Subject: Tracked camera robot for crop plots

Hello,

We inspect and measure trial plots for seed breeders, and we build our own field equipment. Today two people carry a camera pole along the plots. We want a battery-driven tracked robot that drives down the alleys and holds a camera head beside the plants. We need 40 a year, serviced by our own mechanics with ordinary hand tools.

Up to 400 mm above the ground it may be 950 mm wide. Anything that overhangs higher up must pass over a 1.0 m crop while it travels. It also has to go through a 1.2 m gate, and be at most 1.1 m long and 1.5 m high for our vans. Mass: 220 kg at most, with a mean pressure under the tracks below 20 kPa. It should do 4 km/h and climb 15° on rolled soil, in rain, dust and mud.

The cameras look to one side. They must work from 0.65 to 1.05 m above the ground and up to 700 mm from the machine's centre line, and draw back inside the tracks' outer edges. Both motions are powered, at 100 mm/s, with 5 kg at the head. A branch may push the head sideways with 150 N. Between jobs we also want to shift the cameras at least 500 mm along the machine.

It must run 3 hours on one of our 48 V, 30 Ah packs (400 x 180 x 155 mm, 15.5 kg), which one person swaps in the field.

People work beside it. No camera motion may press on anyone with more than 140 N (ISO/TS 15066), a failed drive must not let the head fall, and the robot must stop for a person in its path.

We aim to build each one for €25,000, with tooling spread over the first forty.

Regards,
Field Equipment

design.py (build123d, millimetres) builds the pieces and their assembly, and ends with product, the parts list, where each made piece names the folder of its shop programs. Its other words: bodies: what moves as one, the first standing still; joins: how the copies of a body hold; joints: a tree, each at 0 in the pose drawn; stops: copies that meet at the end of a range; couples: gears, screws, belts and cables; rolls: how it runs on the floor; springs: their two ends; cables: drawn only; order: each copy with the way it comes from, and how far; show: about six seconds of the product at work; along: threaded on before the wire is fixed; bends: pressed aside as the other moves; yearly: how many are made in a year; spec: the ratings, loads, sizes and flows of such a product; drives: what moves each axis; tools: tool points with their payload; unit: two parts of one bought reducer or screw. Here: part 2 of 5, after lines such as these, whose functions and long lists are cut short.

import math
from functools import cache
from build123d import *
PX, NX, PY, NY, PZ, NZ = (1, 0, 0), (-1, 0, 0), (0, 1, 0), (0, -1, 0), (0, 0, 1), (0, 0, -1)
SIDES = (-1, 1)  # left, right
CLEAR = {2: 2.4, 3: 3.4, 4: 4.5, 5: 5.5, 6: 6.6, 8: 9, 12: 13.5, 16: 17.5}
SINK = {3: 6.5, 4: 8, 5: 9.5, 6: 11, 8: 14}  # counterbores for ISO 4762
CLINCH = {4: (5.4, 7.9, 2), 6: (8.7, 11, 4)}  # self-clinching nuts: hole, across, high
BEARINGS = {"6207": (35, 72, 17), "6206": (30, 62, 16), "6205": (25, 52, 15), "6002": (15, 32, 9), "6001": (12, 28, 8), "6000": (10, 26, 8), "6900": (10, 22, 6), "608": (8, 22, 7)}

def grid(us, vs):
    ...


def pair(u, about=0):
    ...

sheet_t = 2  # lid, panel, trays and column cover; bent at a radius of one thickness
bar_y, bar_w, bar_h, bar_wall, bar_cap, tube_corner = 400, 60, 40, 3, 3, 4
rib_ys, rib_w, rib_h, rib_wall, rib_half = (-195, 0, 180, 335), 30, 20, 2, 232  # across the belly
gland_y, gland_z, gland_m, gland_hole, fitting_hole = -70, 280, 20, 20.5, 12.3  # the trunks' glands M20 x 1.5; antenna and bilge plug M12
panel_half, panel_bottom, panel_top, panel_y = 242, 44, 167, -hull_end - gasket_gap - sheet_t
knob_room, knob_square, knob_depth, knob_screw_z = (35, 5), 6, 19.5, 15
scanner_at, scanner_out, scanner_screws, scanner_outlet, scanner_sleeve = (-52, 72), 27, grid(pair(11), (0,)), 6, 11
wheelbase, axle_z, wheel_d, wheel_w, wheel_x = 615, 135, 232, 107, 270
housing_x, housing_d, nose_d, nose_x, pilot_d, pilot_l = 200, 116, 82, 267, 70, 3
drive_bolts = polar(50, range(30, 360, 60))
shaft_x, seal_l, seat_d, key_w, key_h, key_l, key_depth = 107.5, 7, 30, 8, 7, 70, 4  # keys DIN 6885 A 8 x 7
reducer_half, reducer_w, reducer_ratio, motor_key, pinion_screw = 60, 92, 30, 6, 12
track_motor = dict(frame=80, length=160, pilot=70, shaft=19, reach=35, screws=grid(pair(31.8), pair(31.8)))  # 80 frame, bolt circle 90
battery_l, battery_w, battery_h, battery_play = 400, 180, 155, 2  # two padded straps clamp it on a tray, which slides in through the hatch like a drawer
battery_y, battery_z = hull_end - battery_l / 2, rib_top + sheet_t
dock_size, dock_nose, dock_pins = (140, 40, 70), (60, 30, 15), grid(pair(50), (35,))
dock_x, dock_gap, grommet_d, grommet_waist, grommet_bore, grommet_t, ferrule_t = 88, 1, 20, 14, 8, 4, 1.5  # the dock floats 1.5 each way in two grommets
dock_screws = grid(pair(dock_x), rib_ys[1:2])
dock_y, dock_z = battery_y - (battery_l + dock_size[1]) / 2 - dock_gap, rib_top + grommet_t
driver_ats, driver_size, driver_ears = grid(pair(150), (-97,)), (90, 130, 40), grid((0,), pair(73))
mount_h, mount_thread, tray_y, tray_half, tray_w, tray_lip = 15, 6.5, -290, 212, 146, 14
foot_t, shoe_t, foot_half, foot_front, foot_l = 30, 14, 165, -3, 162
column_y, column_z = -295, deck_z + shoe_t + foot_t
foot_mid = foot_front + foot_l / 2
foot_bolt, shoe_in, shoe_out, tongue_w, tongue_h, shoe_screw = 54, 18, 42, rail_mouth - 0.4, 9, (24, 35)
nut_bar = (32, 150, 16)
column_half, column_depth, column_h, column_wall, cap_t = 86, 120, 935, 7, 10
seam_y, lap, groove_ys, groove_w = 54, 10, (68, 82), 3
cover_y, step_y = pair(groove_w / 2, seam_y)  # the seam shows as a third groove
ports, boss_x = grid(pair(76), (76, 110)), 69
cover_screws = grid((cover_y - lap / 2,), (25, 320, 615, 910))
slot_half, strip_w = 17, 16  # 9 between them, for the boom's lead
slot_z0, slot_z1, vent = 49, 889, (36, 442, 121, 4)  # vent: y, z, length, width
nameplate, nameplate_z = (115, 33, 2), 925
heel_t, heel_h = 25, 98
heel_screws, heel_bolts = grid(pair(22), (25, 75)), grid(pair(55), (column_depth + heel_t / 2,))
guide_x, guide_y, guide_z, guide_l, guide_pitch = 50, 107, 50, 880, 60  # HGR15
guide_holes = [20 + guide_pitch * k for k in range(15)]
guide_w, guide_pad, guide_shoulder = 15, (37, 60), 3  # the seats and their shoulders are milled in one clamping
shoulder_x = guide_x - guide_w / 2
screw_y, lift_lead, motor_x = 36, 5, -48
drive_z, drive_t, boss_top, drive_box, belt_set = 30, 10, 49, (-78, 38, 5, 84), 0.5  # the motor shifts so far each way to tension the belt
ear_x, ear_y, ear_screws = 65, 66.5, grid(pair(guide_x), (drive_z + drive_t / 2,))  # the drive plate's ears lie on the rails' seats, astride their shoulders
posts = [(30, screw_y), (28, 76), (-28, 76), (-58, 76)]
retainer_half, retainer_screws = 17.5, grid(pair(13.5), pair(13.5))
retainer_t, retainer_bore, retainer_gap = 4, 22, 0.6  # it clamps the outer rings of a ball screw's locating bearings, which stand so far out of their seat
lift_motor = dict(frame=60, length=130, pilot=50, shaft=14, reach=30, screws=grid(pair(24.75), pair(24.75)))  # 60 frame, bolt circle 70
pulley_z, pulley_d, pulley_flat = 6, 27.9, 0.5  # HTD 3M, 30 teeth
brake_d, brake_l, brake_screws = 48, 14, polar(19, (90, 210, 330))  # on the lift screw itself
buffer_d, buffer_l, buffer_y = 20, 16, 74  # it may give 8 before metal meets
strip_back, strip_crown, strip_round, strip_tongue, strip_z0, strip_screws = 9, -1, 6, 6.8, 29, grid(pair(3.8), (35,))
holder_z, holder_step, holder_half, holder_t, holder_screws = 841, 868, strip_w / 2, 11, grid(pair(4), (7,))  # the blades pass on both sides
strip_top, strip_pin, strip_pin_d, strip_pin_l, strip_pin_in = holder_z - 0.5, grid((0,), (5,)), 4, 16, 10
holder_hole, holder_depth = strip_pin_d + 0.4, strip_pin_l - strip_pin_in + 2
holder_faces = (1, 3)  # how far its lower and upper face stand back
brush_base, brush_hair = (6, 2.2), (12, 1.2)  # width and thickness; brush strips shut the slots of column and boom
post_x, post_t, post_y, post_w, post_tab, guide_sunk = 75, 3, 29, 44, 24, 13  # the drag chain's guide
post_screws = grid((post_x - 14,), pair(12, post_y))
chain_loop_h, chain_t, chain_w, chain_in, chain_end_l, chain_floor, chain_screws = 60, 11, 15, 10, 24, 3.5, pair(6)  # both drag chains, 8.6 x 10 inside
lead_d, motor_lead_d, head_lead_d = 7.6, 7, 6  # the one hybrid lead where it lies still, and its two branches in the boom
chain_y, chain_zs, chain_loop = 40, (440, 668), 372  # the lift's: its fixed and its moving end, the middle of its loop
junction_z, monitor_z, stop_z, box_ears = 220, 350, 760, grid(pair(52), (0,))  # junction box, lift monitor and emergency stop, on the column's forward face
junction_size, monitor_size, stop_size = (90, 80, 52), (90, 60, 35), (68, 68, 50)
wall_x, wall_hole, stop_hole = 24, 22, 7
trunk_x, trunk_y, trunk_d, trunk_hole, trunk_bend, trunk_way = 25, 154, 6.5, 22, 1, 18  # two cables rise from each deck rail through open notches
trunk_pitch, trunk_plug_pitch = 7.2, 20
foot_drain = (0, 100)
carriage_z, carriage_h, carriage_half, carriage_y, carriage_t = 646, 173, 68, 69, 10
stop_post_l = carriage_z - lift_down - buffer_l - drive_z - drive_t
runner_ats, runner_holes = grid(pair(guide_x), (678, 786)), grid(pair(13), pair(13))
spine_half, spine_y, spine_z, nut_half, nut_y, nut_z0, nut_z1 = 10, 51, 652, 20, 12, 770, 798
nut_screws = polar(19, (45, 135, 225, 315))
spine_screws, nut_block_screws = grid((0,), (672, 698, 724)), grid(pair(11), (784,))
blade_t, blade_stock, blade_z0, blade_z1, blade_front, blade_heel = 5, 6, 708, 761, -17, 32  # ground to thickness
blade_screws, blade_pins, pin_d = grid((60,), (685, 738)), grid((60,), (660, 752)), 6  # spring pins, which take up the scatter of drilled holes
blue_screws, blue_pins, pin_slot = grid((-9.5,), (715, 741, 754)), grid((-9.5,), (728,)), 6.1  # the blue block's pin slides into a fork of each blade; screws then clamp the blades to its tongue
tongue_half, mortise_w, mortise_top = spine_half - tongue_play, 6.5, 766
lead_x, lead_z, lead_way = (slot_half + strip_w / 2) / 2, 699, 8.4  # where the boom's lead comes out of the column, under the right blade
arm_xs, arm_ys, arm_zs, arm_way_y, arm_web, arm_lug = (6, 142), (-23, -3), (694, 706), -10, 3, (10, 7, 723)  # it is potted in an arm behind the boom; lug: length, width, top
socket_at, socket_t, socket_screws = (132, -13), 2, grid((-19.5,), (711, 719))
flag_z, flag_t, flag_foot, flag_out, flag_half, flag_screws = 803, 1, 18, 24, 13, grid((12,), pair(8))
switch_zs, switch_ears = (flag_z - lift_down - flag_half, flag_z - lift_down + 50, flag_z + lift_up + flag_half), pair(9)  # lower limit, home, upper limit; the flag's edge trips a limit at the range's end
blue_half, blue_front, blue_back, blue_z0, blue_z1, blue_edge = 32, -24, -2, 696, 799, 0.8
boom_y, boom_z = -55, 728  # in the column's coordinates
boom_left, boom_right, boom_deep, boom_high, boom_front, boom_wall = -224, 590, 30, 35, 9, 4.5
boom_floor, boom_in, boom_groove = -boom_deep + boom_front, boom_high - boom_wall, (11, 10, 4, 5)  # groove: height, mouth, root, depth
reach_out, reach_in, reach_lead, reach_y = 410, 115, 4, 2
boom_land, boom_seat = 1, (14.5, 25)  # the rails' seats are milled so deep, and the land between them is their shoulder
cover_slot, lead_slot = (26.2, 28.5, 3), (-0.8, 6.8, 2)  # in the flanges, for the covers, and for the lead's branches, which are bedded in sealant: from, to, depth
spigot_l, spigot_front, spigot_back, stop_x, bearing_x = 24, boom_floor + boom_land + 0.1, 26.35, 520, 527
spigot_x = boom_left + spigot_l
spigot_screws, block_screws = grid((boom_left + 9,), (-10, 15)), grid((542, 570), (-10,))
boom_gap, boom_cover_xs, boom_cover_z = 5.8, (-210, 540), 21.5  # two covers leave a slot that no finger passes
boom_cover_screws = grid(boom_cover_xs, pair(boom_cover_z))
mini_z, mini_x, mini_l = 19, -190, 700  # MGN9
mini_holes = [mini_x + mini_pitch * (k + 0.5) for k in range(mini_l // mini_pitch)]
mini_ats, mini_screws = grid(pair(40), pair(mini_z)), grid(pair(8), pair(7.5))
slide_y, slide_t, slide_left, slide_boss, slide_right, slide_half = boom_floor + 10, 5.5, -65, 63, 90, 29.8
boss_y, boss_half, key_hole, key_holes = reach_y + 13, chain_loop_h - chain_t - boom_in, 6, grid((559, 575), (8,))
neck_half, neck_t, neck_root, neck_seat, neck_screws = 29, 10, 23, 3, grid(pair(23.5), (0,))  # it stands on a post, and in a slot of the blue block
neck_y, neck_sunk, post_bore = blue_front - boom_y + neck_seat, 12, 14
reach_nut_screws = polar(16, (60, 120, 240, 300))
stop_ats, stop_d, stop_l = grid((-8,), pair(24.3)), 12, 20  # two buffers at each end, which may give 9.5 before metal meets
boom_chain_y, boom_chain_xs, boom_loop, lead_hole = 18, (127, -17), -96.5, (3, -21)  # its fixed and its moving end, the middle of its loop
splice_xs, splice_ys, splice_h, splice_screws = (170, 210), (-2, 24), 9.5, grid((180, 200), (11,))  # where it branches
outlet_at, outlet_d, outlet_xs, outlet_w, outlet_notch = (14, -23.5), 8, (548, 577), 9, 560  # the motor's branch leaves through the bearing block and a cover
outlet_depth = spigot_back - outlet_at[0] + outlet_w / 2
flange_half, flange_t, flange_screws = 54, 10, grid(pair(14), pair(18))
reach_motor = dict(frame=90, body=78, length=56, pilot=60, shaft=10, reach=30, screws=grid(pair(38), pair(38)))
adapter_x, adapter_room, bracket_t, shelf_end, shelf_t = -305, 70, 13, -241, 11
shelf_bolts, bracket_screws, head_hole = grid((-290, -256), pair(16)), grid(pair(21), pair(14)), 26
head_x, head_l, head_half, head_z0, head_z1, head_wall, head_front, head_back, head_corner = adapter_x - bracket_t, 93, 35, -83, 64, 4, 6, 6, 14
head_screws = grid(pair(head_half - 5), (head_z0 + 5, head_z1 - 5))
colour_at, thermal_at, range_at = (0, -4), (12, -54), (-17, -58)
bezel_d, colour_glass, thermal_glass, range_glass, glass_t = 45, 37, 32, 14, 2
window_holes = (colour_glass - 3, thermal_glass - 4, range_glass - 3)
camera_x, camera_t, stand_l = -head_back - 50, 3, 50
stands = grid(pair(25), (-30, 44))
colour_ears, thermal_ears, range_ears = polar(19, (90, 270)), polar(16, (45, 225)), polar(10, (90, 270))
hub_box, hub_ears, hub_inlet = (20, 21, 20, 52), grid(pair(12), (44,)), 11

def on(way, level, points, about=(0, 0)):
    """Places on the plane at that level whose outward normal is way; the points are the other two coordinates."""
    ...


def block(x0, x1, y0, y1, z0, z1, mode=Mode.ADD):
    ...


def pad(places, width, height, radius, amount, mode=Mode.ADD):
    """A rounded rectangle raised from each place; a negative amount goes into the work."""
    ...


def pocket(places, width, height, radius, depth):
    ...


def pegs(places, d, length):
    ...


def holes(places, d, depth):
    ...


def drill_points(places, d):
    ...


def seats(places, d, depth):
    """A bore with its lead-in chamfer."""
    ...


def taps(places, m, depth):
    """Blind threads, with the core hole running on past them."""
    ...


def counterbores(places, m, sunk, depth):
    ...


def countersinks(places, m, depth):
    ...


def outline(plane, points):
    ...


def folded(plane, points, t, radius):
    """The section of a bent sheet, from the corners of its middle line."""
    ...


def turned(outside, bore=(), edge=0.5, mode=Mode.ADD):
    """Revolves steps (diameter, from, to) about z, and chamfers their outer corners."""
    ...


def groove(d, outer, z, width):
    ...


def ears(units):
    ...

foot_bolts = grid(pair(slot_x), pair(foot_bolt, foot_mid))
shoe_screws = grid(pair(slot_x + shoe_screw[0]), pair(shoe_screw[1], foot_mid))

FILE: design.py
def make_foot():
    with BuildPart() as foot:
        pad(on(PZ, 0, [(0, foot_mid)]), 2 * foot_half, foot_l, 2, -foot_t)
        holes(on(PZ, 0, foot_bolts), CLEAR[16], foot_t)
        counterbores(on(NZ, -foot_t, ports + heel_bolts), 8, 10, foot_t)
        counterbores(on(NZ, -foot_t, post_screws), 3, guide_sunk, foot_t)
        taps(on(NZ, -foot_t, shoe_screws), 6, 15)
        taps(on(PZ, 0, posts), 6, 13)
        pocket(on(PZ, 0, grid(pair(trunk_x), (foot_front + foot_l,))), trunk_way, 2 * (foot_front + foot_l - column_depth - 8), trunk_way, foot_t)
        holes(on(PZ, 0, [foot_drain]), 10, foot_t)
    return foot.part


def make_shoe():
    """Origin: on the deck, over the slot."""
    with BuildPart() as shoe:
        block(-shoe_in, shoe_out, -foot_l / 2, foot_l / 2, 0, shoe_t)
        block(-tongue_w / 2, tongue_w / 2, -foot_l / 2, foot_l / 2, -tongue_h, 0)
        holes(on(PZ, shoe_t, grid((0,), pair(foot_bolt))), CLEAR[16], shoe_t + tongue_h)
        pocket(on(PZ, shoe_t, [(-shoe_in, 0)]), 2 * shoe_in + trunk_way, trunk_way, trunk_way, shoe_t + tongue_h)
        counterbores(on(NZ, 0, grid(shoe_screw[:1], pair(shoe_screw[1]))), 6, 7, shoe_t)
    return shoe.part


def make_nut_bar():
    w, l, t = nut_bar
    with BuildPart() as bar:
        block(-w / 2, w / 2, -l / 2, l / 2, -t, 0)
        holes(on(PZ, 0, grid((0,), pair(foot_bolt))), 16, t)
        holes(on(PZ, 0, [(0, trunk_bend)]), trunk_hole, t)
    return bar.part


@cache
def column_section():
    x, inner, back, lapped = column_half, column_half - column_wall, column_depth - column_wall, column_half - sheet_t - 0.1
    grooves = [p for y in groove_ys for p in ((x, y - groove_w / 2), (x - 2, y - groove_w / 2), (x - 2, y + groove_w / 2), (x, y + groove_w / 2))]
    (_, y0), (_, y1) = ports[:2]
    (x0, x1), raw = guide_pad, guide_y - guide_shoulder
    right = [(x0, back), (x0, raw), (x1, raw), (x1, back), (boss_x, back), (boss_x, y1 - 8), (inner, y1 - 8),
             (inner, y0 + 8), (boss_x, y0 + 8), (boss_x, y0 - 8), (inner, y0 - 8), (inner, cover_y - lap), (lapped, cover_y - lap), (lapped, step_y), (x, step_y),
             *grooves, (x, column_depth)]
    with BuildSketch(mode=Mode.PRIVATE) as section:
        add(outline(Plane.XY, right + [(-u, v) for u, v in right[::-1]]))
        with Locations(*ports):
            Circle(3.4, mode=Mode.SUBTRACT)
    return section.sketch


guide_screws = grid(pair(guide_x), [guide_z + z for z in guide_holes])
switch_screws = grid(switch_ears, switch_zs)
box_screws = ears([((0, z), box_ears) for z in (junction_z, monitor_z, stop_z)])


def make_column_body():
    with BuildPart() as body:
        extrude(column_section(), column_h, dir=PZ)
        for s in SIDES:
            block(s * shoulder_x, s * guide_pad[1], guide_y - guide_shoulder, guide_y, 0, column_h, Mode.SUBTRACT)
            holes(on((s, 0, 0), s * column_half, cover_screws), 3, column_wall)
        holes(on(NZ, 0, ports) + on(PZ, column_h, ports), 8, 24)
        taps(on(NY, guide_y, guide_screws), 4, 8)
        holes(on(PY, column_depth, heel_screws), 6, column_wall)
        holes(on(PY, column_depth, switch_screws), 3, column_wall)
        holes(on(PY, column_depth, box_screws), 4, column_depth - guide_y)
        countersinks(on(PY, column_depth, ear_screws), 5, column_depth - guide_y)
        holes(on(PY, column_depth, grid(pair(wall_x), (junction_z, monitor_z))), wall_hole, column_wall)
        holes(on(PY, column_depth, [(wall_x, stop_z)]), stop_hole, column_wall)
    return body.part


def make_column_cover():
    x, y = column_half - sheet_t / 2, sheet_t / 2
    with BuildPart() as cover:
        extrude(folded(Plane.XY.offset(0.2), [(-x, cover_y), (-x, y), (x, y), (x, cover_y)], sheet_t, sheet_t), column_h + cap_t - 0.2, dir=PZ)
        pocket(on(NY, 0, [(0, (slot_z0 + slot_z1) / 2)]), 2 * slot_half, slot_z1 - slot_z0, 1, sheet_t)
        pocket(on(NX, -column_half, [vent[:2]]), vent[3], vent[2], vent[3], sheet_t)
        for s in SIDES:
            holes(on((s, 0, 0), s * column_half, cover_screws), CLEAR[3], sheet_t)
    return cover.part


def make_column_cap():
    _, outer, width = BEARINGS["6900"]  # the bearing floats in its seat
    inset = sheet_t + 0.15  # its front lies inside the cover
    with BuildPart() as cap:
        pad(on(PZ, 0, [(0, (inset + column_depth) / 2)]), 2 * (column_half - inset), column_depth - inset, sheet_t, cap_t)
        block(-column_half, column_half, seam_y, column_depth, 0, cap_t)
        pocket(on(PZ, cap_t, grid(pair(column_half - inset + 3.5), (seam_y,))), 7, 7, 3.5, cap_t)
        countersinks(on(PZ, cap_t, ports), 8, cap_t)
        countersinks(on(PZ, cap_t, post_screws + holder_screws) + on(PZ, cap_t, brake_screws, (0, screw_y)), 3, cap_t)
        seats(on(NZ, 0, [(0, screw_y)]), outer, width + 1)
        holes(on(NZ, 0, [(0, screw_y)]), 17, width + 2)
        taps(on(NZ, 0, [(0, buffer_y)]), 4, 6.6)
    return cap.part


def make_nameplate():
    with BuildPart() as plate:
        with BuildSketch():
            SlotOverall(*nameplate[:2])
        extrude(amount=nameplate[2])
    return plate.part


def make_heel():
    with BuildPart() as heel:
        block(-column_half, column_half, 0, heel_t, 0, heel_h)
        counterbores(on(PY, heel_t, heel_screws), 6, 7, heel_t)
        taps(on(NZ, 0, heel_bolts, (0, -column_depth)), 8, 23)
    return heel.part


def make_drive_plate():
    _, outer, width = BEARINGS["6001"]
    x0, x1, y0, y1 = drive_box
    top, boss, fork = drive_t, boss_top - retainer_gap - drive_z, shoulder_x + 0.05
    ear = [(ear_x, ear_y), (ear_x, guide_y), (fork, guide_y), (fork, y1)]
    with BuildPart() as plate:
        with BuildSketch() as shape:
            Polygon((x0, y0), (x1, y0), (x1, ear_y), *ear, *[(-x, y) for x, y in ear[::-1]], (x0, ear_y), align=None)
            for corners, radius in (([(x1, ear_y), (fork, y1), (-fork, y1), (-ear_x, ear_y)], 5.5), ([(x0, y0), (x1, y0)], 3)):
                fillet([v for v in shape.vertices() if min(math.dist((v.X, v.Y), c) for c in corners) < 0.1], radius)
        extrude(amount=drive_t)
        pad(on(PZ, 0, [(0, screw_y)]), 2 * retainer_half, 2 * retainer_half, 2, boss)
        pocket(on(PZ, top, [(0, strip_back - 6)]), strip_w + 12, 12, 5.5, drive_t)  # the strip's seat
        seats(on(PZ, boss, [(0, screw_y)]), outer, 2 * width - retainer_gap)
        holes(on(PZ, boss, [(0, screw_y)]), 24.5, boss)
        taps(on(PZ, boss, retainer_screws, (0, screw_y)), 3, 8)
        seats(on(PZ, top, [(motor_x, screw_y)]), lift_motor["pilot"] + 2 * belt_set, drive_t)
        holes(on(PZ, top, lift_motor["screws"], (motor_x, screw_y)), 4, drive_t)
        holes(on(PZ, top, posts + [(0, buffer_y)]), CLEAR[6], drive_t)
        taps(on(NY, strip_back, strip_screws, (0, -drive_z)), 3, 8)
        taps(on(PY, guide_y, ear_screws, (0, -drive_z)), 5, 14)
    return plate.part


def make_post():
    with BuildPart() as post:
        turned([(12, 0, drive_z)], [(CLEAR[6], 0, drive_z)])
    return post.part


def make_stop_post():
    """Carries the lower buffer."""
    with BuildPart() as post:
        turned([(buffer_d, 0, stop_post_l)])
        taps(on(NZ, 0, [(0, 0)]), 6, 13)
        taps(on(PZ, stop_post_l, [(0, 0)]), 4, 8)
    return post.part


def make_retainer():
    with BuildPart() as retainer:
        pad(on(PZ, 0, [(0, 0)]), 2 * retainer_half, 2 * retainer_half, 3, retainer_t)
        holes(on(PZ, retainer_t, [(0, 0)]), retainer_bore, retainer_t)
        holes(on(PZ, retainer_t, retainer_screws), CLEAR[3], retainer_t)
    return retainer.part


def make_slot_strip():
    with BuildPart() as strip:
        block(*pair(strip_w / 2), strip_crown, strip_back, strip_z0, strip_top)
        fillet(strip.edges().filter_by(Axis.Z).group_by(Axis.Y)[0], strip_round)
        block(-strip_w, strip_w, strip_crown - 1, strip_back - strip_tongue, strip_z0, slot_z0 + 1, Mode.SUBTRACT)  # its tongue
        countersinks(on(NY, strip_back - strip_tongue, strip_screws), 3, strip_tongue)
        holes(on(PZ, strip_top, strip_pin), strip_pin_d, strip_pin_in)
        drill_points(on(PZ, strip_top - strip_pin_in, strip_pin), strip_pin_d)
    return strip.part


def make_strip_holder():
    """Origin: under its front edge."""
    h, step = column_h - holder_z, holder_step - holder_z
    with BuildPart() as holder:
        block(-holder_half, holder_half, 0, holder_t, 0, h)
        block(-holder_half, holder_half, 0, holder_faces[1], step, h, Mode.SUBTRACT)
        block(-holder_half, holder_half, 0, holder_faces[0], 0, step / 2, Mode.SUBTRACT)
        seats(on(NZ, 0, strip_pin), holder_hole, holder_depth)
        drill_points(on(NZ, holder_depth, strip_pin), holder_hole)
        taps(on(PZ, h, holder_screws), 3, 8)
    return holder.part


chain_fixed, chain_moving = [grid((chain_y,), [z + u for u in chain_screws]) for z in chain_zs]


def make_chain_guide():
    x, z = post_x + post_t / 2, post_t / 2
    with BuildPart() as guide:
        extrude(folded(Plane.XZ.offset(-post_y), [(post_x - post_tab, z), (x, z), (x, column_h - z), (post_x - post_tab, column_h - z)], post_t, post_t), post_w / 2, both=True)
        holes(on(NZ, 0, post_screws) + on(PZ, column_h, post_screws) + on(NX, post_x, chain_fixed), 3, post_t)
    return guide.part


# ---- Carriage. Origin: the column's, raised to the carriage's lower edge.

low = (0, -carriage_z)


def make_carriage_plate():
    back = carriage_y + carriage_t
    with BuildPart() as plate:
        pad(on(NY, carriage_y, [(0, carriage_h / 2)]), 2 * carriage_half, carriage_h, 3, -carriage_t)
        counterbores(on(NY, carriage_y, ears([(at, runner_holes) for at in runner_ats]), low), 4, 4.5, carriage_t)
        holes(on(PY, back, spine_screws, low), CLEAR[8], carriage_t)
        holes(on(PY, back, nut_block_screws, low), CLEAR[6], carriage_t)
        holes(on(PY, back, flag_screws, (0, flag_z - carriage_z)), 3, carriage_t)
    return plate.part


def make_nut_block():
    bottom, z0, z1 = spine_z - carriage_z, nut_z0 - carriage_z, nut_z1 - carriage_z
    with BuildPart() as carrier:
        with BuildSketch(Plane.XZ.offset(-carriage_y)) as shape:
            with Locations((0, bottom)):
                Rectangle(2 * spine_half, z1 - bottom, align=(Align.CENTER, Align.MIN))
            with Locations((0, z0)):
                Rectangle(2 * nut_half, z1 - z0, align=(Align.CENTER, Align.MIN))
            fillet([v for v in shape.vertices() if abs(v.Y - z0) + abs(abs(v.X) - spine_half) < 0.1], 8.5)
        extrude(amount=carriage_y - nut_y)
        block(-nut_half, nut_half, nut_y, spine_y, 0, z0, Mode.SUBTRACT)
        seats(on(PZ, z1, [(0, screw_y)]), 28.2, z1 - z0)
        taps(on(PZ, z1, nut_screws, (0, screw_y)), 5, 12)
        holes(on(PY, carriage_y, spine_screws, low), 8, carriage_y - spine_y)
        taps(on(PY, carriage_y, nut_block_screws, low), 6, 12)
        holes(on(PX, spine_half, blade_screws, low), CLEAR[6], 2 * spine_half)
        holes(on(PX, spine_half, blade_pins, low), pin_d, 2 * spine_half)
    return carrier.part


def blade():
    corners = [(blade_front, blade_z0), (blade_heel, blade_z0), (blade_heel, spine_z), (carriage_y, spine_z), (carriage_y, blade_z1), (blade_front, blade_z1)]
    with BuildSketch(Plane.YZ, mode=Mode.PRIVATE) as shape:
        Polygon(*[(y, z - carriage_z) for y, z in corners], align=None)
        fillet(shape.vertices().sort_by_distance((blade_heel, blade_z0 - carriage_z, 0))[1:], 1)
        fillet(shape.vertices().sort_by_distance((blade_heel, blade_z0 - carriage_z, 0))[0], 5)
    extrude(shape.sketch, blade_t, dir=PX)
    holes(on(PX, blade_t, blue_screws, low), CLEAR[6], blade_t)
    holes(on(PX, blade_t, blade_pins, low), pin_d, blade_t)
    for y, z in blue_pins:
        pocket(on(PX, blade_t, [(blade_front, z)], low), 2 * (y - blade_front + 1) + pin_slot, pin_slot, pin_slot, blade_t)


def make_left_blade():
    with BuildPart() as left:
        blade()
        countersinks(on(NX, 0, blade_screws, low), 6, blade_t)
    return left.part


def make_right_blade():
    with BuildPart() as right:
        blade()
        holes(on(PX, blade_t, chain_moving, low), 3, blade_t)
        holes(on(PX, blade_t, blade_screws, low), CLEAR[6], blade_t)
    return right.part


def make_flag():
    with BuildPart() as flag:
        extrude(folded(Plane.XY, [(flag_foot, flag_t / 2), (0, flag_t / 2), (0, flag_out)], flag_t, flag_t), flag_half, both=True)
        holes(on(NY, 0, flag_screws), CLEAR[3], flag_t)
    return flag.part


def make_blue_block():
    z0, z1, neck, deep = blue_z0 - carriage_z, blue_z1 - carriage_z, boom_z - carriage_z, blue_back - blade_front
    cheek = blue_half - tongue_half - mortise_w
    with BuildPart() as blue:
        pad(on(PY, blue_back, [(0, (z0 + z1) / 2)]), 2 * blue_half, z1 - z0, 1.5, blue_front - blue_back)
        pocket(on(PY, blue_back, grid(pair(tongue_half + mortise_w / 2), (z0,))), mortise_w, 2 * (mortise_top - blue_z0), mortise_w, deep)  # for the blades, open below
        pocket(on(PY, blue_back, [(blue_half, z0)]), 2 * (blue_half - arm_xs[0] + 3.5), 2 * (arm_zs[1] + 0.3 - blue_z0), 3.5, deep)  # for the socket's arm
        chamfer(blue.edges().group_by(Axis.Y)[-1], blue_edge)
        block(-blue_half, blue_half, blue_front, blue_front + neck_seat, *pair(neck_t / 2 + 0.03, neck), Mode.SUBTRACT)
        counterbores(on(PY, blue_back, neck_screws, (0, neck)), 6, neck_sunk, blue_back - blue_front)
        holes(on(PX, tongue_half, blue_pins, low), pin_d, 2 * tongue_half)
        holes(on(PX, tongue_half, blue_screws, low), 6, 2 * tongue_half)
        holes(on(PX, blue_half, blue_pins, low), pin_d + 1, cheek)
        holes(on(PX, blue_half, blue_screws, low) + on(NX, -blue_half, blue_screws, low), SINK[6], cheek)
        taps(on(PX, blue_half, socket_screws, low), 3, 7)
    return blue.part


def make_socket_arm():
    """Origin: the column's, raised to its underside. The lead's sheath ends in its mouth, and the cores are potted in its channel."""
    (x0, x1), (y0, y1), top, (ear_l, ear_w, ear_top) = arm_xs, arm_ys, arm_zs[1] - arm_zs[0], arm_lug
    with BuildPart() as arm:
        with BuildSketch():
            Polygon((x0, y1), (x0, blade_front + 0.3), (blue_half, blade_front + 0.3), (blue_half, y0), (x1, y0), (x1, y1), align=None)
        extrude(amount=top)
        block(blue_half, blue_half + ear_l, y0, y0 + ear_w, top, ear_top - arm_zs[0])
        pocket(on(NZ, 0, [((lead_x + socket_at[0]) / 2, arm_way_y)]), socket_at[0] - lead_x + lead_way, lead_way, lead_way, top - arm_web)
        block(*pair(lead_way / 2, lead_x), arm_way_y, y1, 0, top - arm_web, Mode.SUBTRACT)
        holes(on(PZ, top, [socket_at]), 12, top)
        holes(on(PX, blue_half + ear_l, socket_screws, (0, -arm_zs[0])), CLEAR[3], ear_l)
    return arm.part


# ---- Boom

def boom_section():
    z, mouth, root, deep = boom_groove
    slots = [p for y0, y1, depth in (cover_slot, lead_slot) for p in ((y1, boom_in), (y1, boom_in + depth), (y0, boom_in + depth), (y0, boom_in))]
    top = [(-boom_deep, z - mouth / 2), (deep - boom_deep, z - root / 2), (deep - boom_deep, z + root / 2), (-boom_deep, z + mouth / 2),
           (-boom_deep, boom_high - 1), (1 - boom_deep, boom_high), (boom_deep, boom_high), (boom_deep, boom_in), *slots, (boom_floor + boom_land, boom_in)]
    return outline(Plane.XY, top + [(u, -v) for u, v in top[::-1]])


mini_rail_screws = grid(mini_holes[1::2], pair(mini_z))  # every second hole
anchor_screws, post_chain_screws = [grid([x + u for u in chain_screws], (boom_chain_y,)) for x in boom_chain_xs]


def make_boom():
    with BuildPart() as boom:
        extrude(Plane.YZ.offset(boom_left) * boom_section(), boom_right - boom_left, dir=PX)
        for s in SIDES:
            block(boom_left, boom_right, boom_floor, boom_floor + boom_land, s * boom_seat[0], s * boom_seat[1], Mode.SUBTRACT)
        taps(on(PY, boom_floor, mini_rail_screws), 3, 5.8)
        countersinks(on(NZ, -boom_high, anchor_screws + splice_screws), 3, boom_wall)
        countersinks(on(PZ, boom_high, spigot_screws + block_screws) + on(NZ, -boom_high, spigot_screws + block_screws), 5, boom_wall)
    return boom.part


def make_boom_cover():
    """Origin: in the middle of its thickness, on the boom's centre plane."""
    top, face = boom_in + cover_slot[2] - 0.3, sheet_t / 2
    with BuildPart() as cover:
        pad(on(PY, -face, [((boom_left + boom_right) / 2, (boom_gap + top) / 2)]), boom_right - boom_left - 1, top - boom_gap, 1, sheet_t)
        holes(on(PY, face, grid(boom_cover_xs, (boom_cover_z,))), CLEAR[3], sheet_t)
        pocket(on(PY, face, key_holes, (0, -key_hole / 2)), key_hole, 2 * key_hole, key_hole, sheet_t)
        pocket(on(PY, face, [(boom_right, -outlet_at[1])]), 2 * (boom_right - outlet_notch), outlet_w, outlet_w, sheet_t)
    return cover.part


def make_slide():
    top = slide_y + slide_t
    with BuildPart() as slide:
        block(slide_left, slide_right, slide_y, top, -slide_half, slide_half)
        block(-neck_half, neck_half, top, neck_root, -boss_half, boss_half)
        block(-neck_half, neck_half, neck_root, neck_y, *pair(neck_t / 2))
        block(slide_boss, slide_right, top, boss_y, -boss_half, boss_half)
        holes(on(PY, top, ears([(at, mini_screws) for at in mini_ats])), CLEAR[3], slide_t)
        taps(on(PY, neck_y, neck_screws), 6, 15)
        taps(on(PZ, boss_half, post_chain_screws), 3, 6)
        holes(on(NX, -neck_half, [(reach_y, 0)]), post_bore, 2 * neck_half)
        seats(on(PX, slide_right, [(reach_y, 0)]), 22.2, slide_right - slide_boss + 1)
        taps(on(PX, slide_right, reach_nut_screws, (reach_y, 0)), 4, 10)
    return slide.part

def make_end_block():
    """Origin: at the boom's end."""
    _, outer, width = BEARINGS["608"]  # the bearing floats in its seat
    back, z, shift = adapter_x - boom_left, boom_in - 0.1, (-boom_left, 0)
    with BuildPart() as end:
        block(back, 0, -boom_deep, boom_deep, -boom_high, boom_high)
        block(0, spigot_l, spigot_front, spigot_back, -z, z)
        pocket(on(NX, back, [(0, 0)]), 52, 54, 10.5, adapter_room)
        seats(on(PX, spigot_l, [(reach_y, 0)]), outer, width + 1.5)
        holes(on(PX, spigot_l, [(reach_y, 0)]), 17, width + 3)
        holes(on(PX, spigot_l, [lead_hole]), head_lead_d + 1, spigot_l - back - adapter_room + 2)
        taps(on(PX, spigot_l, stop_ats), 4, 7)
        taps(on(PZ, z, spigot_screws, shift) + on(NZ, -z, spigot_screws, shift), 5, 9)
        taps(on(PY, spigot_back, boom_cover_screws[:2], shift), 3, 6)
        holes(on(NZ, -boom_high, shelf_bolts, shift), 5, 9)
    return end.part


def make_bearing_block():
    _, outer, width = BEARINGS["6000"]
    end, z, shift, axis = boom_right - bearing_x, boom_in - 0.1, (-bearing_x, 0), [(reach_y, 0)]
    with BuildPart() as housing:
        block(retainer_gap, end, spigot_front, spigot_back, -z, z)
        for y, v in stop_ats:
            block(stop_x - bearing_x, retainer_gap, spigot_front, y + stop_d / 2, v - math.copysign(stop_d / 2, v), math.copysign(z, v))
        seats(on(NX, retainer_gap, axis), outer, 2 * width - retainer_gap)
        holes(on(NX, 0, axis), 22.5, end)
        holes(on(PX, end, axis), 32, end - 2 * width - 4)
        taps(on(NX, retainer_gap, retainer_screws, axis[0]), 3, 8)
        taps(on(NX, stop_x - bearing_x, stop_ats), 4, 7)
        taps(on(PX, end, flange_screws, axis[0]), 4, 9)
        taps(on(PZ, z, block_screws, shift) + on(NZ, -z, block_screws, shift), 5, 9)
        taps(on(PY, spigot_back, boom_cover_screws[2:], shift), 3, 6)
        holes(on(PY, spigot_back, key_holes, shift), key_hole, spigot_back - reach_y)  # to reach both screws of the coupling
        holes(on(NX, 0, [outlet_at]), outlet_d, outlet_xs[0] + outlet_w - bearing_x)
        pocket(on(PY, spigot_back, [(sum(outlet_xs) / 2, outlet_at[1])], shift), outlet_xs[1] - outlet_xs[0], outlet_w, outlet_w, outlet_depth)
    return housing.part


def make_motor_plate():
    with BuildPart() as plate:
        pad(on(PZ, 0, [(0, 0)]), 2 * flange_half, 2 * flange_half, 1.5, flange_t)
        holes(on(PZ, flange_t, [(0, 0)]), 32, flange_t)
        seats(on(PZ, flange_t, [(0, 0)]), reach_motor["pilot"] + 0.1, 3.5)
        holes(on(PZ, flange_t, reach_motor["screws"]), CLEAR[5], flange_t)
        countersinks(on(PZ, flange_t - 3.5, flange_screws), 4, flange_t)
    return plate.part


def make_head_bracket():
    """Origin: at the head's back."""
    with BuildPart() as bracket:
        block(0, bracket_t, -boom_deep, boom_deep, -boom_high, boom_high)
        block(0, shelf_end - head_x, -boom_deep, boom_deep, -boom_high - shelf_t, -boom_high)
        holes(on(PX, bracket_t, [(0, 0)]), head_hole, bracket_t)
        taps(on(NX, 0, bracket_screws), 5, 9)
        countersinks(on(NZ, -boom_high - shelf_t, shelf_bolts, (-head_x, 0)), 5, shelf_t)
    return bracket.part


# ---- Head

head_mid, head_h = (head_z0 + head_z1) / 2, head_z1 - head_z0


def make_head_housing():
    with BuildPart() as head:
        pad(on(PX, -head_back, [(0, head_mid)]), 2 * head_half, head_h, 1.5, head_back - head_l)
        pocket(on(PX, -head_back, [(0, head_mid)]), 2 * (head_half - head_wall), head_h - 2 * head_wall, head_corner, head_l - head_back - head_front)
        for at, seat, depth, clear in zip((colour_at, thermal_at, range_at), (bezel_d, thermal_glass, range_glass), (3, glass_t, glass_t), window_holes):
            holes(on(NX, -head_l, [at]), seat + 0.1, depth)
            holes(on(NX, -head_l, [at]), clear, head_front)
        taps(on(PX, -head_back, head_screws), 3, 8)
    return head.part


def make_head_back():
    with BuildPart() as back:
        pad(on(PX, 0, [(0, head_mid)]), 2 * head_half, head_h, 1.5, -head_back)
        holes(on(PX, 0, [(0, 0)]), fitting_hole, head_back)  # gland M12 x 1.5
        holes(on(PX, 0, bracket_screws), CLEAR[5], head_back)
        holes(on(PX, 0, stands + hub_ears), 3, head_back)
        countersinks(on(PX, 0, head_screws), 3, head_back)
    return back.part


cameras = [(colour_at, colour_ears, 26), (thermal_at, thermal_ears, 22), (range_at, range_ears, 10)]  # place, screws, lens


def make_camera_plate():
    with BuildPart() as plate:
        pad(on(PX, 0, [(0, head_mid)]), 2 * (head_half - head_wall) - 1, head_h - 2 * head_wall - 1, head_corner, -camera_t)
        holes(on(PX, 0, stands), CLEAR[3], camera_t)
        for at, screws, lens in cameras:
            holes(on(PX, 0, [at]), lens + 0.5, camera_t)
            holes(on(PX, 0, screws, at), CLEAR[3], camera_t)
    return plate.part


def make_bezel():
    with BuildPart() as bezel:
        turned([(bezel_d, 0, 5)], [(window_holes[0], 0, 2), (colour_glass + 0.1, 2, 5)])
    return bezel.part


# ---- Standard parts

CAP_HEADS = {3: (5.5, 3, 2.5), 4: (7, 4, 3), 5: (8.5, 5, 4), 6: (10, 6, 5), 8: (13, 8, 6), 12: (18, 12, 10)}  # across, high, key
BUTTON_HEADS = {3: (5.7, 1.65, 2), 4: (7.6, 2.2, 2.5), 5: (9.5, 2.75, 3), 6: (10.5, 3.3, 4), 8: (14, 4.4, 5), 12: (21, 6.6, 8)}
HEXAGONS = {4: (7, 3.2, 5), 5: (8, 4.7, 6.2), 6: (10, 5.2, 7), 8: (13, 6.8, 9.2), 12: (18, 10.8, 14.4)}  # across flats, nut, lock nut
ORIGIN = [Location()]


def hexagon(across, z, height, mode=Mode.ADD):
    with BuildSketch(Plane.XY.offset(z), mode=Mode.PRIVATE) as shape:
        RegularPolygon(across / 2, 6, major_radius=False)
    extrude(shape.sketch, height, dir=PZ, mode=mode)


@cache
def cap_screw(m, length):
    d, high, key = CAP_HEADS[m]
    with BuildPart() as screw:
        turned([(m, -length, 0), (d, 0, high)], edge=0)
        hexagon(key, 0.45 * high, high, Mode.SUBTRACT)
    return screw.part


@cache
def button_screw(m, length):
    d, high, key = BUTTON_HEADS[m]
    with BuildPart() as screw:
        with BuildSketch(Plane.XZ):
            with BuildLine():
                Polyline((0.7 * key, high), (0, high), (0, -length), (m / 2, -length), (m / 2, 0), (d / 2, 0), (d / 2, 0.15 * high))
                RadiusArc((d / 2, 0.15 * high), (0.7 * key, high), -0.6 * d)
            make_face()
        revolve(axis=Axis.Z)
        hexagon(key, 0.4 * high, high, Mode.SUBTRACT)
    return screw.part


@cache
def sunk_screw(m, length):
    with BuildPart() as screw:
        revolve(outline(Plane.XZ, [(0, 0), (0, -length), (m / 2, -length), (m / 2, -0.62 * m), (1.12 * m, 0)]), Axis.Z)
        hexagon(BUTTON_HEADS[m][2], -0.44 * m, m, Mode.SUBTRACT)
    return screw.part


@cache
def hex_bolt(m, length, across, high):
    with BuildPart() as bolt:
        hexagon(across, 0, high)
        turned([(across * 1.16, 0, high)], edge=across * 0.08, mode=Mode.INTERSECT)
        pegs(on(NZ, 0, [(0, 0)]), m, length)
    return bolt.part


@cache
def set_screw(m, length):
    with BuildPart() as screw:
        turned([(m, -length, 0)], edge=0.3)
        hexagon(m / 2, -2, 2, Mode.SUBTRACT)
    return screw.part


@cache
def nut(m, across, high, collar=0):
    with BuildPart() as part:
        hexagon(across, 0, high)
        pegs(ORIGIN, across - 0.5, collar or high)
        holes(on(NZ, 0, [(0, 0)]), m, collar or high)
    return part.part


def lock_nut(m):
    return nut(m, *HEXAGONS[m])


@cache
def ring(bore, outside, length, z=0, edge=0):
    """Washers, inserts, standoffs, seals and lock rings; with no bore, studs and discs."""
    with BuildPart() as part:
        turned([(outside, z, z + length)], [(bore, z, z + length)], edge)
    return part.part


@cache
def clinch_nut(m):
    shank, across, high = CLINCH[m]
    with BuildPart() as part:
        turned([(shank, -0.9, 0), (across, 0, high)], [(m, -0.9, high)], 0)
    return part.part


def inner_ring(size):
    d, outer, width = BEARINGS[size]
    return ring(d, round(d + 0.32 * (outer - d), 1), width, 0, 1.1 if d >= 30 else 0.4)


@cache
def outer_ring(size):
    d, outer, width = BEARINGS[size]
    race = outer - 0.27 * (outer - d)
    with BuildPart() as part:
        turned([(outer, 0, width)], [(race, 0, width)], 0.4)
        turned([(race + 1, 0.5, width - 0.5)], [(d + 0.32 * (outer - d) + 0.5, 0.5, width - 0.5)], 0)
    return part.part


@cache
def circlip(root, outside, t):
    with BuildPart() as clip:
        turned([(outside, 0, t)], [(root, 0, t)], 0)
        block(0, outside, -1.5, 1.5, 0, t, Mode.SUBTRACT)
    return clip.part


def parallel_key():
    with BuildPart() as key:
        pad(on(PX, 0, [(0, 0)]), key_w, key_l, key_w, key_h)
    return key.part


@cache
def buffer(d, length, m):
    with BuildPart() as part:
        turned([(m, -5.5, 0), (d, 0, length)], edge=0)
        fillet(part.edges().sort_by(Axis.Z)[-1], 1.5)
    return part.part


def rubber_mount():
    with BuildPart() as mount:
        pegs(ORIGIN, 16, mount_h)
        holes(on(NZ, 0, [(0, 0)]) + on(PZ, mount_h, [(0, 0)]), 5, mount_thread)
    return mount.part


def tube_cap():
    with BuildPart() as cap:
        pad(ORIGIN, bar_w, bar_h, tube_corner, bar_cap)
        pad(ORIGIN, bar_w - 2 * bar_wall + 0.08, bar_h - 2 * bar_wall + 0.08, 2, -12)
        pocket(on(NZ, -12, [(0, 0)]), bar_w - 2 * bar_wall - 4, bar_h - 2 * bar_wall - 4, 1, 12)
    return cap.part


def eye_bolt():
    with BuildPart() as eye:
        turned([(12, -20.5, 0), (30, 0, 10)])
        with Locations((0, 0, 27)):
            Torus(21, 6, rotation=(0, 90, 0))
    return eye.part


def brush(start, end, *parted):
    """Origin: at the bristles' tips; it runs along x."""
    (base_w, base_t), (hair_l, hair_t) = brush_base, brush_hair
    with BuildPart() as strip:
        block(start, end, hair_l, hair_l + base_w, *pair(base_t / 2))
        block(start, end, 0, hair_l, *pair(hair_t / 2))
        for ends in parted:
            block(*ends, 0, hair_l, -base_t, base_t, Mode.SUBTRACT)
    return strip.part


@cache
def gland(bore, m=12, length=6.5, high=18, ways=(0,)):
    """Its seal, in the cap, has a hole for each cable."""
    with BuildPart() as part:
        turned([(m, -length, 0), (m + 2, 0, high)])
        hexagon(m + 3 + (m > 12), 0, 3)
        if bore:
            holes(on(PZ, high, grid(ways, (0,))), bore, high)
            holes(ORIGIN, m - 4, length)
    return part.part


def spring_pin(d, length):
    """As it is when driven in, with its slot shut."""
    return ring(0.6 * d, d, length, 0, 0.3)


def dock_grommet():
    with BuildPart() as part:
        turned([(d, k * grommet_t, (k + 1) * grommet_t) for k, d in enumerate((grommet_d, grommet_waist, grommet_d))], [(grommet_bore, 0, 3 * grommet_t)])
    return part.part


def dock_ferrule():
    with BuildPart() as part:
        turned([(grommet_bore, 0, 3 * grommet_t), (grommet_d, 3 * grommet_t, 3 * grommet_t + ferrule_t)], [(CLEAR[5], 0, 3 * grommet_t + ferrule_t)], 0)
    return part.part


# ---- Bought units

socket_h = 6
PLUGS = {"Power plug": (17, 55, 0), "Trunk plug": (12, 50, 0), "Supply plug": (12, 42, 0), "Hybrid plug": (12, 22, 30), "Signal plug": (12, 42, 0),
         "Motor plug": (17, 35, 40), "Encoder plug": (12, 22, 30), "Reach plug": (12, 22, 30)}  # thread, length, and the tail of an angled one


def sockets(spots):
    """Keyed round sockets with an outside thread; each spot is (place, plug)."""
    for place, name in spots:
        m = PLUGS[name][0]
        pegs([place], m, socket_h)
        holes([place * Pos(0, 0, socket_h)], m - 4, socket_h - 1)
        pocket([place * Pos(0, m / 2 - 2, socket_h)], 2.2, 2, 0.4, socket_h - 1)


@cache
def plug(m, length, tail):
    """With its coupling nut; the tail of an angled one lies along y"""
    top = length + (m + 1) / 2 * bool(tail)
    with BuildPart() as part:
        turned([(m + 3, 0.5, 14), (m + 1, 14, top)], [(m, 0.5, socket_h), (0, socket_h, top)], 0.3)
        pegs(on(PZ, 1.5, [(0, 0)]), m - 4.2, socket_h)
        block(-1, 1, 0, m / 2 - 1.4, 1.5, socket_h)
        if tail:
            pegs(on(PY, 0, [(0, length)]), m - 1, tail)
    return part.part


TRACK_SOCKETS = list(zip(on(PY, track_motor["frame"] / 2, grid((0,), (-50, -140))), ("Motor plug", "Encoder plug")))
LIFT_SOCKETS = list(zip(on(NZ, -lift_motor["length"], [(0, 18), (-18, -6)]), ("Power plug", "Signal plug")))
REACH_SOCKET = [(on(PY, reach_motor["body"] / 2, [(outlet_at[1], -38)])[0] * Rot(0, 0, 180), "Reach plug")]
JUNCTION_SOCKETS = [(place, name) for s, name in zip(SIDES, ("Signal plug", "Trunk plug"))
                    for place in on(PY, junction_size[1] / 2, grid([s * (trunk_x - u) for u in pair(trunk_plug_pitch / 2)], (trunk_y - column_depth,)))]
CARRIAGE_SOCKET = [(Pos(0, 0, socket_t), "Hybrid plug")]


def servo_case(frame, length, pilot, shaft, reach, screws, body=None, hole=4.5, spots=(), release=False):
    """Origin: on the flange, with the shaft along z. Inside: the rooms of rotor and brake disc."""
    with BuildPart() as case:
        pad(ORIGIN, body or frame, body or frame, 3, -length)
        if not body:
            pocket(on(NZ, -length, [(u * 1.15, v * 1.15) for u, v in screws]), frame * 0.32, frame * 0.32, 4, length)
        pad(ORIGIN, frame, frame, 4, -8)
        pegs(ORIGIN, pilot, 3)
        holes(on(PZ, 0, screws), hole, 8)
        for (d, a, b), gap in zip(rotor_steps(frame, length, shaft, reach), (0.2, 1, 1)):
            holes(on(PZ, b + 0.3, [(0, 0)]), d + gap, b - a + 0.6)
        sockets(spots)
        if release:  # the brake's latching hand lever, reached through the battery's hatch
            pegs(on(NZ, -length, [(0, 0)]), 24, 6)
            pad(on(NZ, -length - 2, [(0, 0)]), 12, frame, 12, 4)
    return case.part


def rotor_steps(frame, length, shaft, reach):
    return [(shaft, 8 - length, reach), (0.55 * frame, -0.6 * length, -14), (0.65 * frame, -0.75 * length, 4 - 0.75 * length)]


def servo_rotor(frame, length, shaft, reach, key=0, flat=0, **_):
    with BuildPart() as rotor:
        for d, a, b in rotor_steps(frame, length, shaft, reach):
            pegs(on(PZ, a, [(0, 0)]), d, b - a)
        if key:
            block(0, shaft / 2 + 2.5, -key / 2, key / 2, 8, reach - 2)
        if flat:
            block(-shaft, shaft, shaft / 2 - flat, shaft, 8, reach, Mode.SUBTRACT)
    return rotor.part


reach_cap_l = 18


def reach_motor_cap():
    with BuildPart() as cap:
        pad(ORIGIN, reach_motor["body"] + 2, reach_motor["body"] + 2, 3, -reach_cap_l)
    return cap.part


reducer_mid = -reducer_w / 2


def reducer_case():
    """Origin: on the output flange; the motor lies along -x."""
    motor_face = on(NX, -reducer_half, [(0, reducer_mid)])
    with BuildPart() as case:
        pad(ORIGIN, 2 * reducer_half, 2 * reducer_half, 12, -reducer_w)
        holes(ORIGIN, pilot_d, pilot_l + 0.5)
        holes(ORIGIN, 40.1, reducer_w)
        holes(on(PZ, reducer_mid - 12, [(0, 0)]), 94, 16)
        holes(on(PZ, 0, drive_bolts), 8, 18)
        holes(motor_face, track_motor["pilot"] + 0.05, 3.5)
        holes(motor_face, 27.6, reducer_half)
        holes(on(PY, reducer_half, [(pinion_screw - reducer_half, reducer_mid)]), 6, 2 * reducer_half)  # for the set screw's key
        holes(on(NX, -reducer_half, track_motor["screws"], (0, reducer_mid)), 6, 14)
    return case.part


def reducer_output():
    with BuildPart() as output:
        turned([(40, -reducer_w, reducer_mid - 27), (90, reducer_mid - 27, reducer_mid - 14), (40, reducer_mid - 14, -6), (33.6, -6, -0.5)], [(25.03, -reducer_w, -0.5)], 0.1)
        block(0, 15.8, -key_w / 2, key_w / 2, -reducer_w, 0, Mode.SUBTRACT)
    return output.part


def reducer_pinion():
    with BuildPart() as pinion:
        turned([(27, 4, 37)], [(track_motor["shaft"] + 0.02, 4, 37)])
        block(0, track_motor["shaft"] / 2 + 2.6, -motor_key / 2, motor_key / 2, 4, 37, Mode.SUBTRACT)
        holes(on(PY, 14, [(0, pinion_screw)]), 4, 14)
    return pinion.part


def cased(size, screws, terminals, m=4, round_=False, spots=()):
    """An electrical unit: a case on a base with its screw holes, with terminals on top and sockets on top or in its ends."""
    w, l, h = size
    with BuildPart() as unit:
        if round_:
            pegs(ORIGIN, w, h)
        else:
            pad(ORIGIN, w, l, 3, h)
        chamfer(unit.edges().group_by(Axis.Z)[-1], 1.5)
        if screws:
            us, vs = zip(*screws)
            pad([Pos(0, (max(vs) + min(vs)) / 2)], max(2 * max(us) + 3 * m, 0.7 * w), max(max(vs) - min(vs) + 3 * m, min(0.6 * l, 35)), 3, 3)
            holes(on(PZ, 3, screws), CLEAR[m], 3)
        for u, v, *name in terminals.values():
            if not name:
                pegs(on(PZ, h, [(u, v)]), 11, 5)
        sockets([*spots, *spots_of((size, terminals))])
    return unit.part


def spot(size, u, v):
    _, l, h = size
    return (on((0, math.copysign(1, v), 0), v, [(u, h / 2)]) if abs(v) == l / 2 else on(PZ, h, [(u, v)]))[0]


def spots_of(kind):
    return [(spot(kind[0], u, v), name[0]) for u, v, *name in kind[1].values() if name]


def rows(names, us, vs, *name):
    return {key: (u, v, *name) for key, (u, v) in zip(names.split(), grid(us, vs))}


# size, and the places of the screw terminals or, with their plug, of the sockets
DOCK = dock_size, dict(plus=(-55, 0), minus=(-30, 0), data=(55, 0, "Signal plug"))
FUSE = (64, 26, 26), dict(line=(16, 0), load=(-16, 0))
FUSE_BLOCK = (70, 26, 30), rows("plus charge converter minus", (-26, -9, 9, 26), (0,))
CONTACTOR = (44, 44, 56), dict(line=(0, 12), load=(0, -12), coil=(14, 0))
BLOCK = (60, 80, 40), rows("plus can left network signals fuses spare minus chopper data stop control right trunk back", (-19, 0, 19), (-30, -15, 0, 15, 30))
RELAY = (45, 100, 100), rows("rear coil column front left board computer radio supply right", pair(11), (-40, -20, 0, 20, 40))
CONVERTER = (104, 50, 30), dict(supply=(-40, -12), board=(40, -12), computer=(-30, 12), relay=(0, 12), column=(30, 12))
CHOPPER = driver_size, dict(supply=(0, -50))
DRIVER = driver_size, dict(supply=(0, -48, "Power plug"), can_in=(30, -48, "Signal plug"), can_out=(-30, -20, "Signal plug"), stop=(30, -10, "Signal plug"),
                           motor=(-15, 48, "Power plug"), encoder=(20, 35, "Signal plug"))
COMPUTER = (150, 110, 36), dict(supply=(56, -55, "Supply plug"), **rows("trunk rear battery board", (-56, -28, 0, 28), (-55,), "Signal plug"), **rows("front radio safety", (-56, 0, 56), (55,), "Signal plug"))
RADIO = (84, 56, 26), rows("stop computer antenna", (-26, 0, 26), (-28,), "Signal plug")
ISOLATOR, isolator_l = rows("line load tap", (-20, 0, 20), (24,)), 58  # on its back, so that case and cables pass the rear window


@cache
def panel_part(head, high, thread, length, dome=1):
    """A switch, lamp or socket that goes into its hole from the front."""
    with BuildPart() as part:
        turned([(thread, -length, 0), (head + 2, 0, 1.5), (head, 1.5, high)], edge=0)
        fillet(part.edges().sort_by(Axis.Z)[-1], dome)
    return part.part


def mushroom_button():
    with BuildPart() as part:
        turned([(30, 0, 6), (20, 6, 14), (40, 14, 26)], edge=0)
        fillet(part.edges().sort_by(Axis.Z)[-1], 8)
    return part.part


def battery_dock():
    """Its contacts lie in the nose, between two pointed guide pins, which draw it into line."""
    _, l, h = dock_size
    case = cased(dock_size, [], DOCK[1])
    with BuildPart() as dock:
        add(case)
        pad(on(PZ, 0, [(0, rib_ys[1] - dock_y)]), 2 * dock_x + 24, 24, 3, grommet_t)
        holes(on(PZ, grommet_t, dock_screws, (0, -dock_y)), grommet_waist, grommet_t)
        pad(on(PY, l / 2, [(0, h / 2)]), *dock_nose[:2], 3, dock_nose[2])
        pegs(on(PY, l / 2, dock_pins), 8, 25)
        chamfer(dock.edges().group_by(Axis.Y)[-1], 2.5)
    return dock.part


def battery():
    with BuildPart() as pack:
        pad(ORIGIN, battery_w, battery_l, 3, battery_h)
        chamfer(pack.edges().group_by(Axis.Z)[-1], 1.5)
        pocket(on(NY, -battery_l / 2, [(0, dock_z - battery_z + dock_size[2] / 2)]), dock_nose[0] + 0.4, dock_nose[1] + 0.4, 3, dock_nose[2] + 1)
        seats(on(NY, -battery_l / 2, dock_pins, (0, dock_z - battery_z)), 8.2, 27)
        pocket(on(PY, battery_l / 2, [(0, battery_h / 2)]), 120, 70, 10, 45)
        pegs(on(PX, -60, [(battery_l / 2 - 10, battery_h / 2)]), 18, 120)  # its handle
    return pack.part


def isolator_case():
    with BuildPart() as case:
        pad(on(PZ, -sheet_t, [(0, 0)]), 64, 64, 5, sheet_t - isolator_l)
        pegs(on(PZ, -sheet_t, [(0, 0)]), 22, sheet_t + 4.5)
        holes(on(PZ, 5, [(0, 0)]), 6.1, 35)
        groove(6, 24.4, -26.1, 12.2)
        pegs(on(NZ, -isolator_l, list(ISOLATOR.values())), 11, 5)
    return case.part


def isolator_spindle():
    with BuildPart() as spindle:
        turned([(knob_square, -30, -26), (24, -26, -14), (knob_square, -14, 5)], edge=0)  # with its cam
        block(*pair(knob_square / 2), *pair(knob_square / 2), 5, knob_depth)
    return spindle.part


def scanner_body():
    """Origin: on the panel, between its screws."""
    with BuildPart() as body:
        pegs(on(PZ, -42, [(0, -scanner_out)]), 35, 34)
        block(-16, 16, -scanner_out, 0, -20, -8)
        block(-16, 16, -6.5, 0, -20, 6)
        holes(on(PY, 0, scanner_screws), 4, 6.5)
        pegs(on(PY, 0, [(0, 0)]), scanner_sleeve, scanner_outlet)  # the cables' sleeve
    return body.part


def scanner_cap():
    with BuildPart() as cap:
        pegs(on(PZ, -8, [(0, 0)]), 38, 19)
        fillet(cap.edges().sort_by(Axis.Z)[-1], 9)
    return cap.part


@cache
def guide_rail(w, h, length, places, m):
    """Origin: under its start; it runs along x."""
    with BuildPart() as rail:
        block(0, length, -w / 2, w / 2, 0, h)
        for s in SIDES:
            block(0, length, s * w / 2, s * w * 0.4, 0.45 * h, 0.7 * h, Mode.SUBTRACT)
        holes(on(PZ, h, grid(places, (0,))), CLEAR[m], h)
        holes(on(PZ, h, grid(places, (0,))), 1.5 * m + 1.5, {3: 3.5, 4: 5.3}[m])
    return rail.part


def runner(w, h, size, screws, m):
    length, wide, high = size
    with BuildPart() as part:
        block(-length / 2, length / 2, -wide / 2, wide / 2, 0.3 * h, high)
        block(-length, length, -w / 2 - 0.03, w / 2 + 0.03, 0, h + 0.2, Mode.SUBTRACT)
        for s in SIDES:
            block(-length / 2, length / 2, s * (w / 2 + 1), s * (w * 0.4 + 0.03), 0.45 * h + 0.03, 0.7 * h - 0.03)
        holes(on(PZ, high, screws), m, m + (m > 3))
    return part.part


def ball_nut(bore, d, length, flange, flats, t, screws, m):
    """Origin: on the face of the flange that bears."""
    with BuildPart() as part:
        turned([(d, -length, 0), (flange, 0, t)], [(bore + 0.06, -length, t)], 0.3)
        block(-flats / 2, flats / 2, -flange, flange, -length, t, Mode.INTERSECT)
        holes(on(PZ, t, screws), CLEAR[m], t)
    return part.part


coupling_x = bearing_x + 25
lift_steps = [(10, pulley_z + 1, 24), (12, 24, boss_top), (16, boss_top, column_h - brake_l), (12, column_h - brake_l, column_h), (10.005, column_h, column_h + 6.5)]
reach_steps = [(8.005, spigot_x - 8, spigot_x), (12, spigot_x, bearing_x), (10, bearing_x, coupling_x), (8, coupling_x, coupling_x + 14)]


def spindle(steps, flats=()):
    with BuildPart() as part:
        turned(steps, edge=0.3)
        for d, *ends in (steps[k] for k in flats):
            block(-d, d, -d, pulley_flat - d / 2, *ends, Mode.SUBTRACT)
    return part.part


def brake_case():
    with BuildPart() as case:
        turned([(brake_d, 0, brake_l)], [(23, 0, 2.7), (33, 2.7, 7.3), (23, 7.3, brake_l)])
        holes(on(PZ, brake_l, brake_screws), 3, 7)
    return case.part


def brake_disc():
    with BuildPart() as disc:
        turned([(22.6, 0, 3), (32, 3, 7), (22.6, 7, brake_l - 0.5)], [(12.04, 0, brake_l - 0.5)], 0.2)
        block(-4, 4, -7, pulley_flat - 6.02, 0, brake_l - 0.5)
    return disc.part


@cache
def pulley(bore):
    with BuildPart() as part:
        turned([(32, 0, 1), (pulley_d, 1, 11), (32, 11, 12), (24, 12, 18)], [(bore + 0.02, 0, 18)], 0.2)
        holes(on(NY, -12, [(0, 15)]), 3, 12)
    return part.part


def lift_belt():
    with BuildPart() as belt:
        with BuildSketch():
            SlotCenterToCenter(-motor_x, pulley_d + 3)
            SlotCenterToCenter(-motor_x, pulley_d, mode=Mode.SUBTRACT)
        extrude(amount=9)
    return belt.part


def coupling():
    with BuildPart() as part:
        turned([(25, 0, 30)], [(8, 0, 15), (reach_motor["shaft"], 15, 30)])
    return part.part


def limit_switch():
    with BuildPart() as switch:
        block(-13, 13, -7, 7, 0, 6)
        block(-5.5, 5.5, -4, 4, 6, 20)
        block(-2.5, 2.5, -4, 4, 8, 20, Mode.SUBTRACT)
        holes(on(PZ, 6, grid(switch_ears, (0,))), CLEAR[3], 6)
    return switch.part


def carriage_socket():
    with BuildPart() as part:
        hexagon(14, 0, socket_t)
        pegs(on(NZ, 0, [(0, 0)]), 12, 6)
        sockets(CARRIAGE_SOCKET)
    return part.part


def boom_splice():
    with BuildPart() as part:
        block(*splice_xs, *splice_ys, 0, splice_h)
        holes(on(NZ, 0, splice_screws), 3, 6)
    return part.part


def chain_end(tapped=False):
    """The chain leaves it along y."""
    screws = on(PZ, chain_floor, grid((0,), chain_screws))
    with BuildPart() as end:
        block(*pair(chain_w / 2), *pair(chain_end_l / 2), 0, chain_t)
        block(*pair(chain_in / 2), *pair(chain_end_l / 2), chain_floor, chain_t, Mode.SUBTRACT)
        if tapped:
            holes(screws, 3, chain_floor)
        else:
            countersinks(screws, 3, chain_floor)
    return end.part


def camera(screws, lens, size, length):
    """Origin: on its front face; the lens looks along z."""
    with BuildPart() as part:
        pad(ORIGIN, size, size, 2, -length)
        pegs(on(PZ, -5, screws), 6, 5)
        pad([Rot(0, 0, math.degrees(math.atan2(screws[0][1], screws[0][0])))], 2 * math.hypot(*screws[0]) + 6, 6, 6, -5)
        pegs(ORIGIN, lens, 26)
        holes(on(PZ, 0, screws), 3, 6)
    return part.part


def hex_stand():
    with BuildPart() as stand:
        hexagon(5.5, 0, stand_l)
        pegs(on(NZ, 0, [(0, 0)]), 3, 5.5)
        holes(on(PZ, stand_l, [(0, 0)]), 3, 8)
    return stand.part


def head_hub():
    t, half, z0, z1 = hub_box
    with BuildPart() as box:
        block(-t, 0, -half, half, z0, z1)
        block(1 - t, -hub_inlet, -8, 8, -8, z0)  # its terminals face the gland
        holes(on(NX, -t, hub_ears), CLEAR[3], t)
        holes(on(NX, -t, hub_ears), 6.5, t - 3)
    return box.part


# ---- Where the copies stand

COLUMN = Pos(0, column_y, column_z)
CARRIAGE = COLUMN * Pos(0, 0, carriage_z)
BOOM = COLUMN * Pos(0, boom_y, boom_z)
HEAD = BOOM * Pos(head_x, 0, 0)
ROBOT = Location()


def within(frame, places):
    return [frame * place for place in places]


def axles(xs, points, inward=False):
    """Places on the left side, then on the right; the points are y and height over the axles, and z looks outward."""
    return [place for s in SIDES for u, v in points for x in xs for place in on((-s if inward else s, 0, 0), s * x, [(u, v + axle_z)])]


def on_panel(points, depth=0, way=NY):
    return on(way, panel_y + depth, points)


def on_rail(origin, along, up):
    return Location(Plane(origin, x_dir=along, z_dir=up))
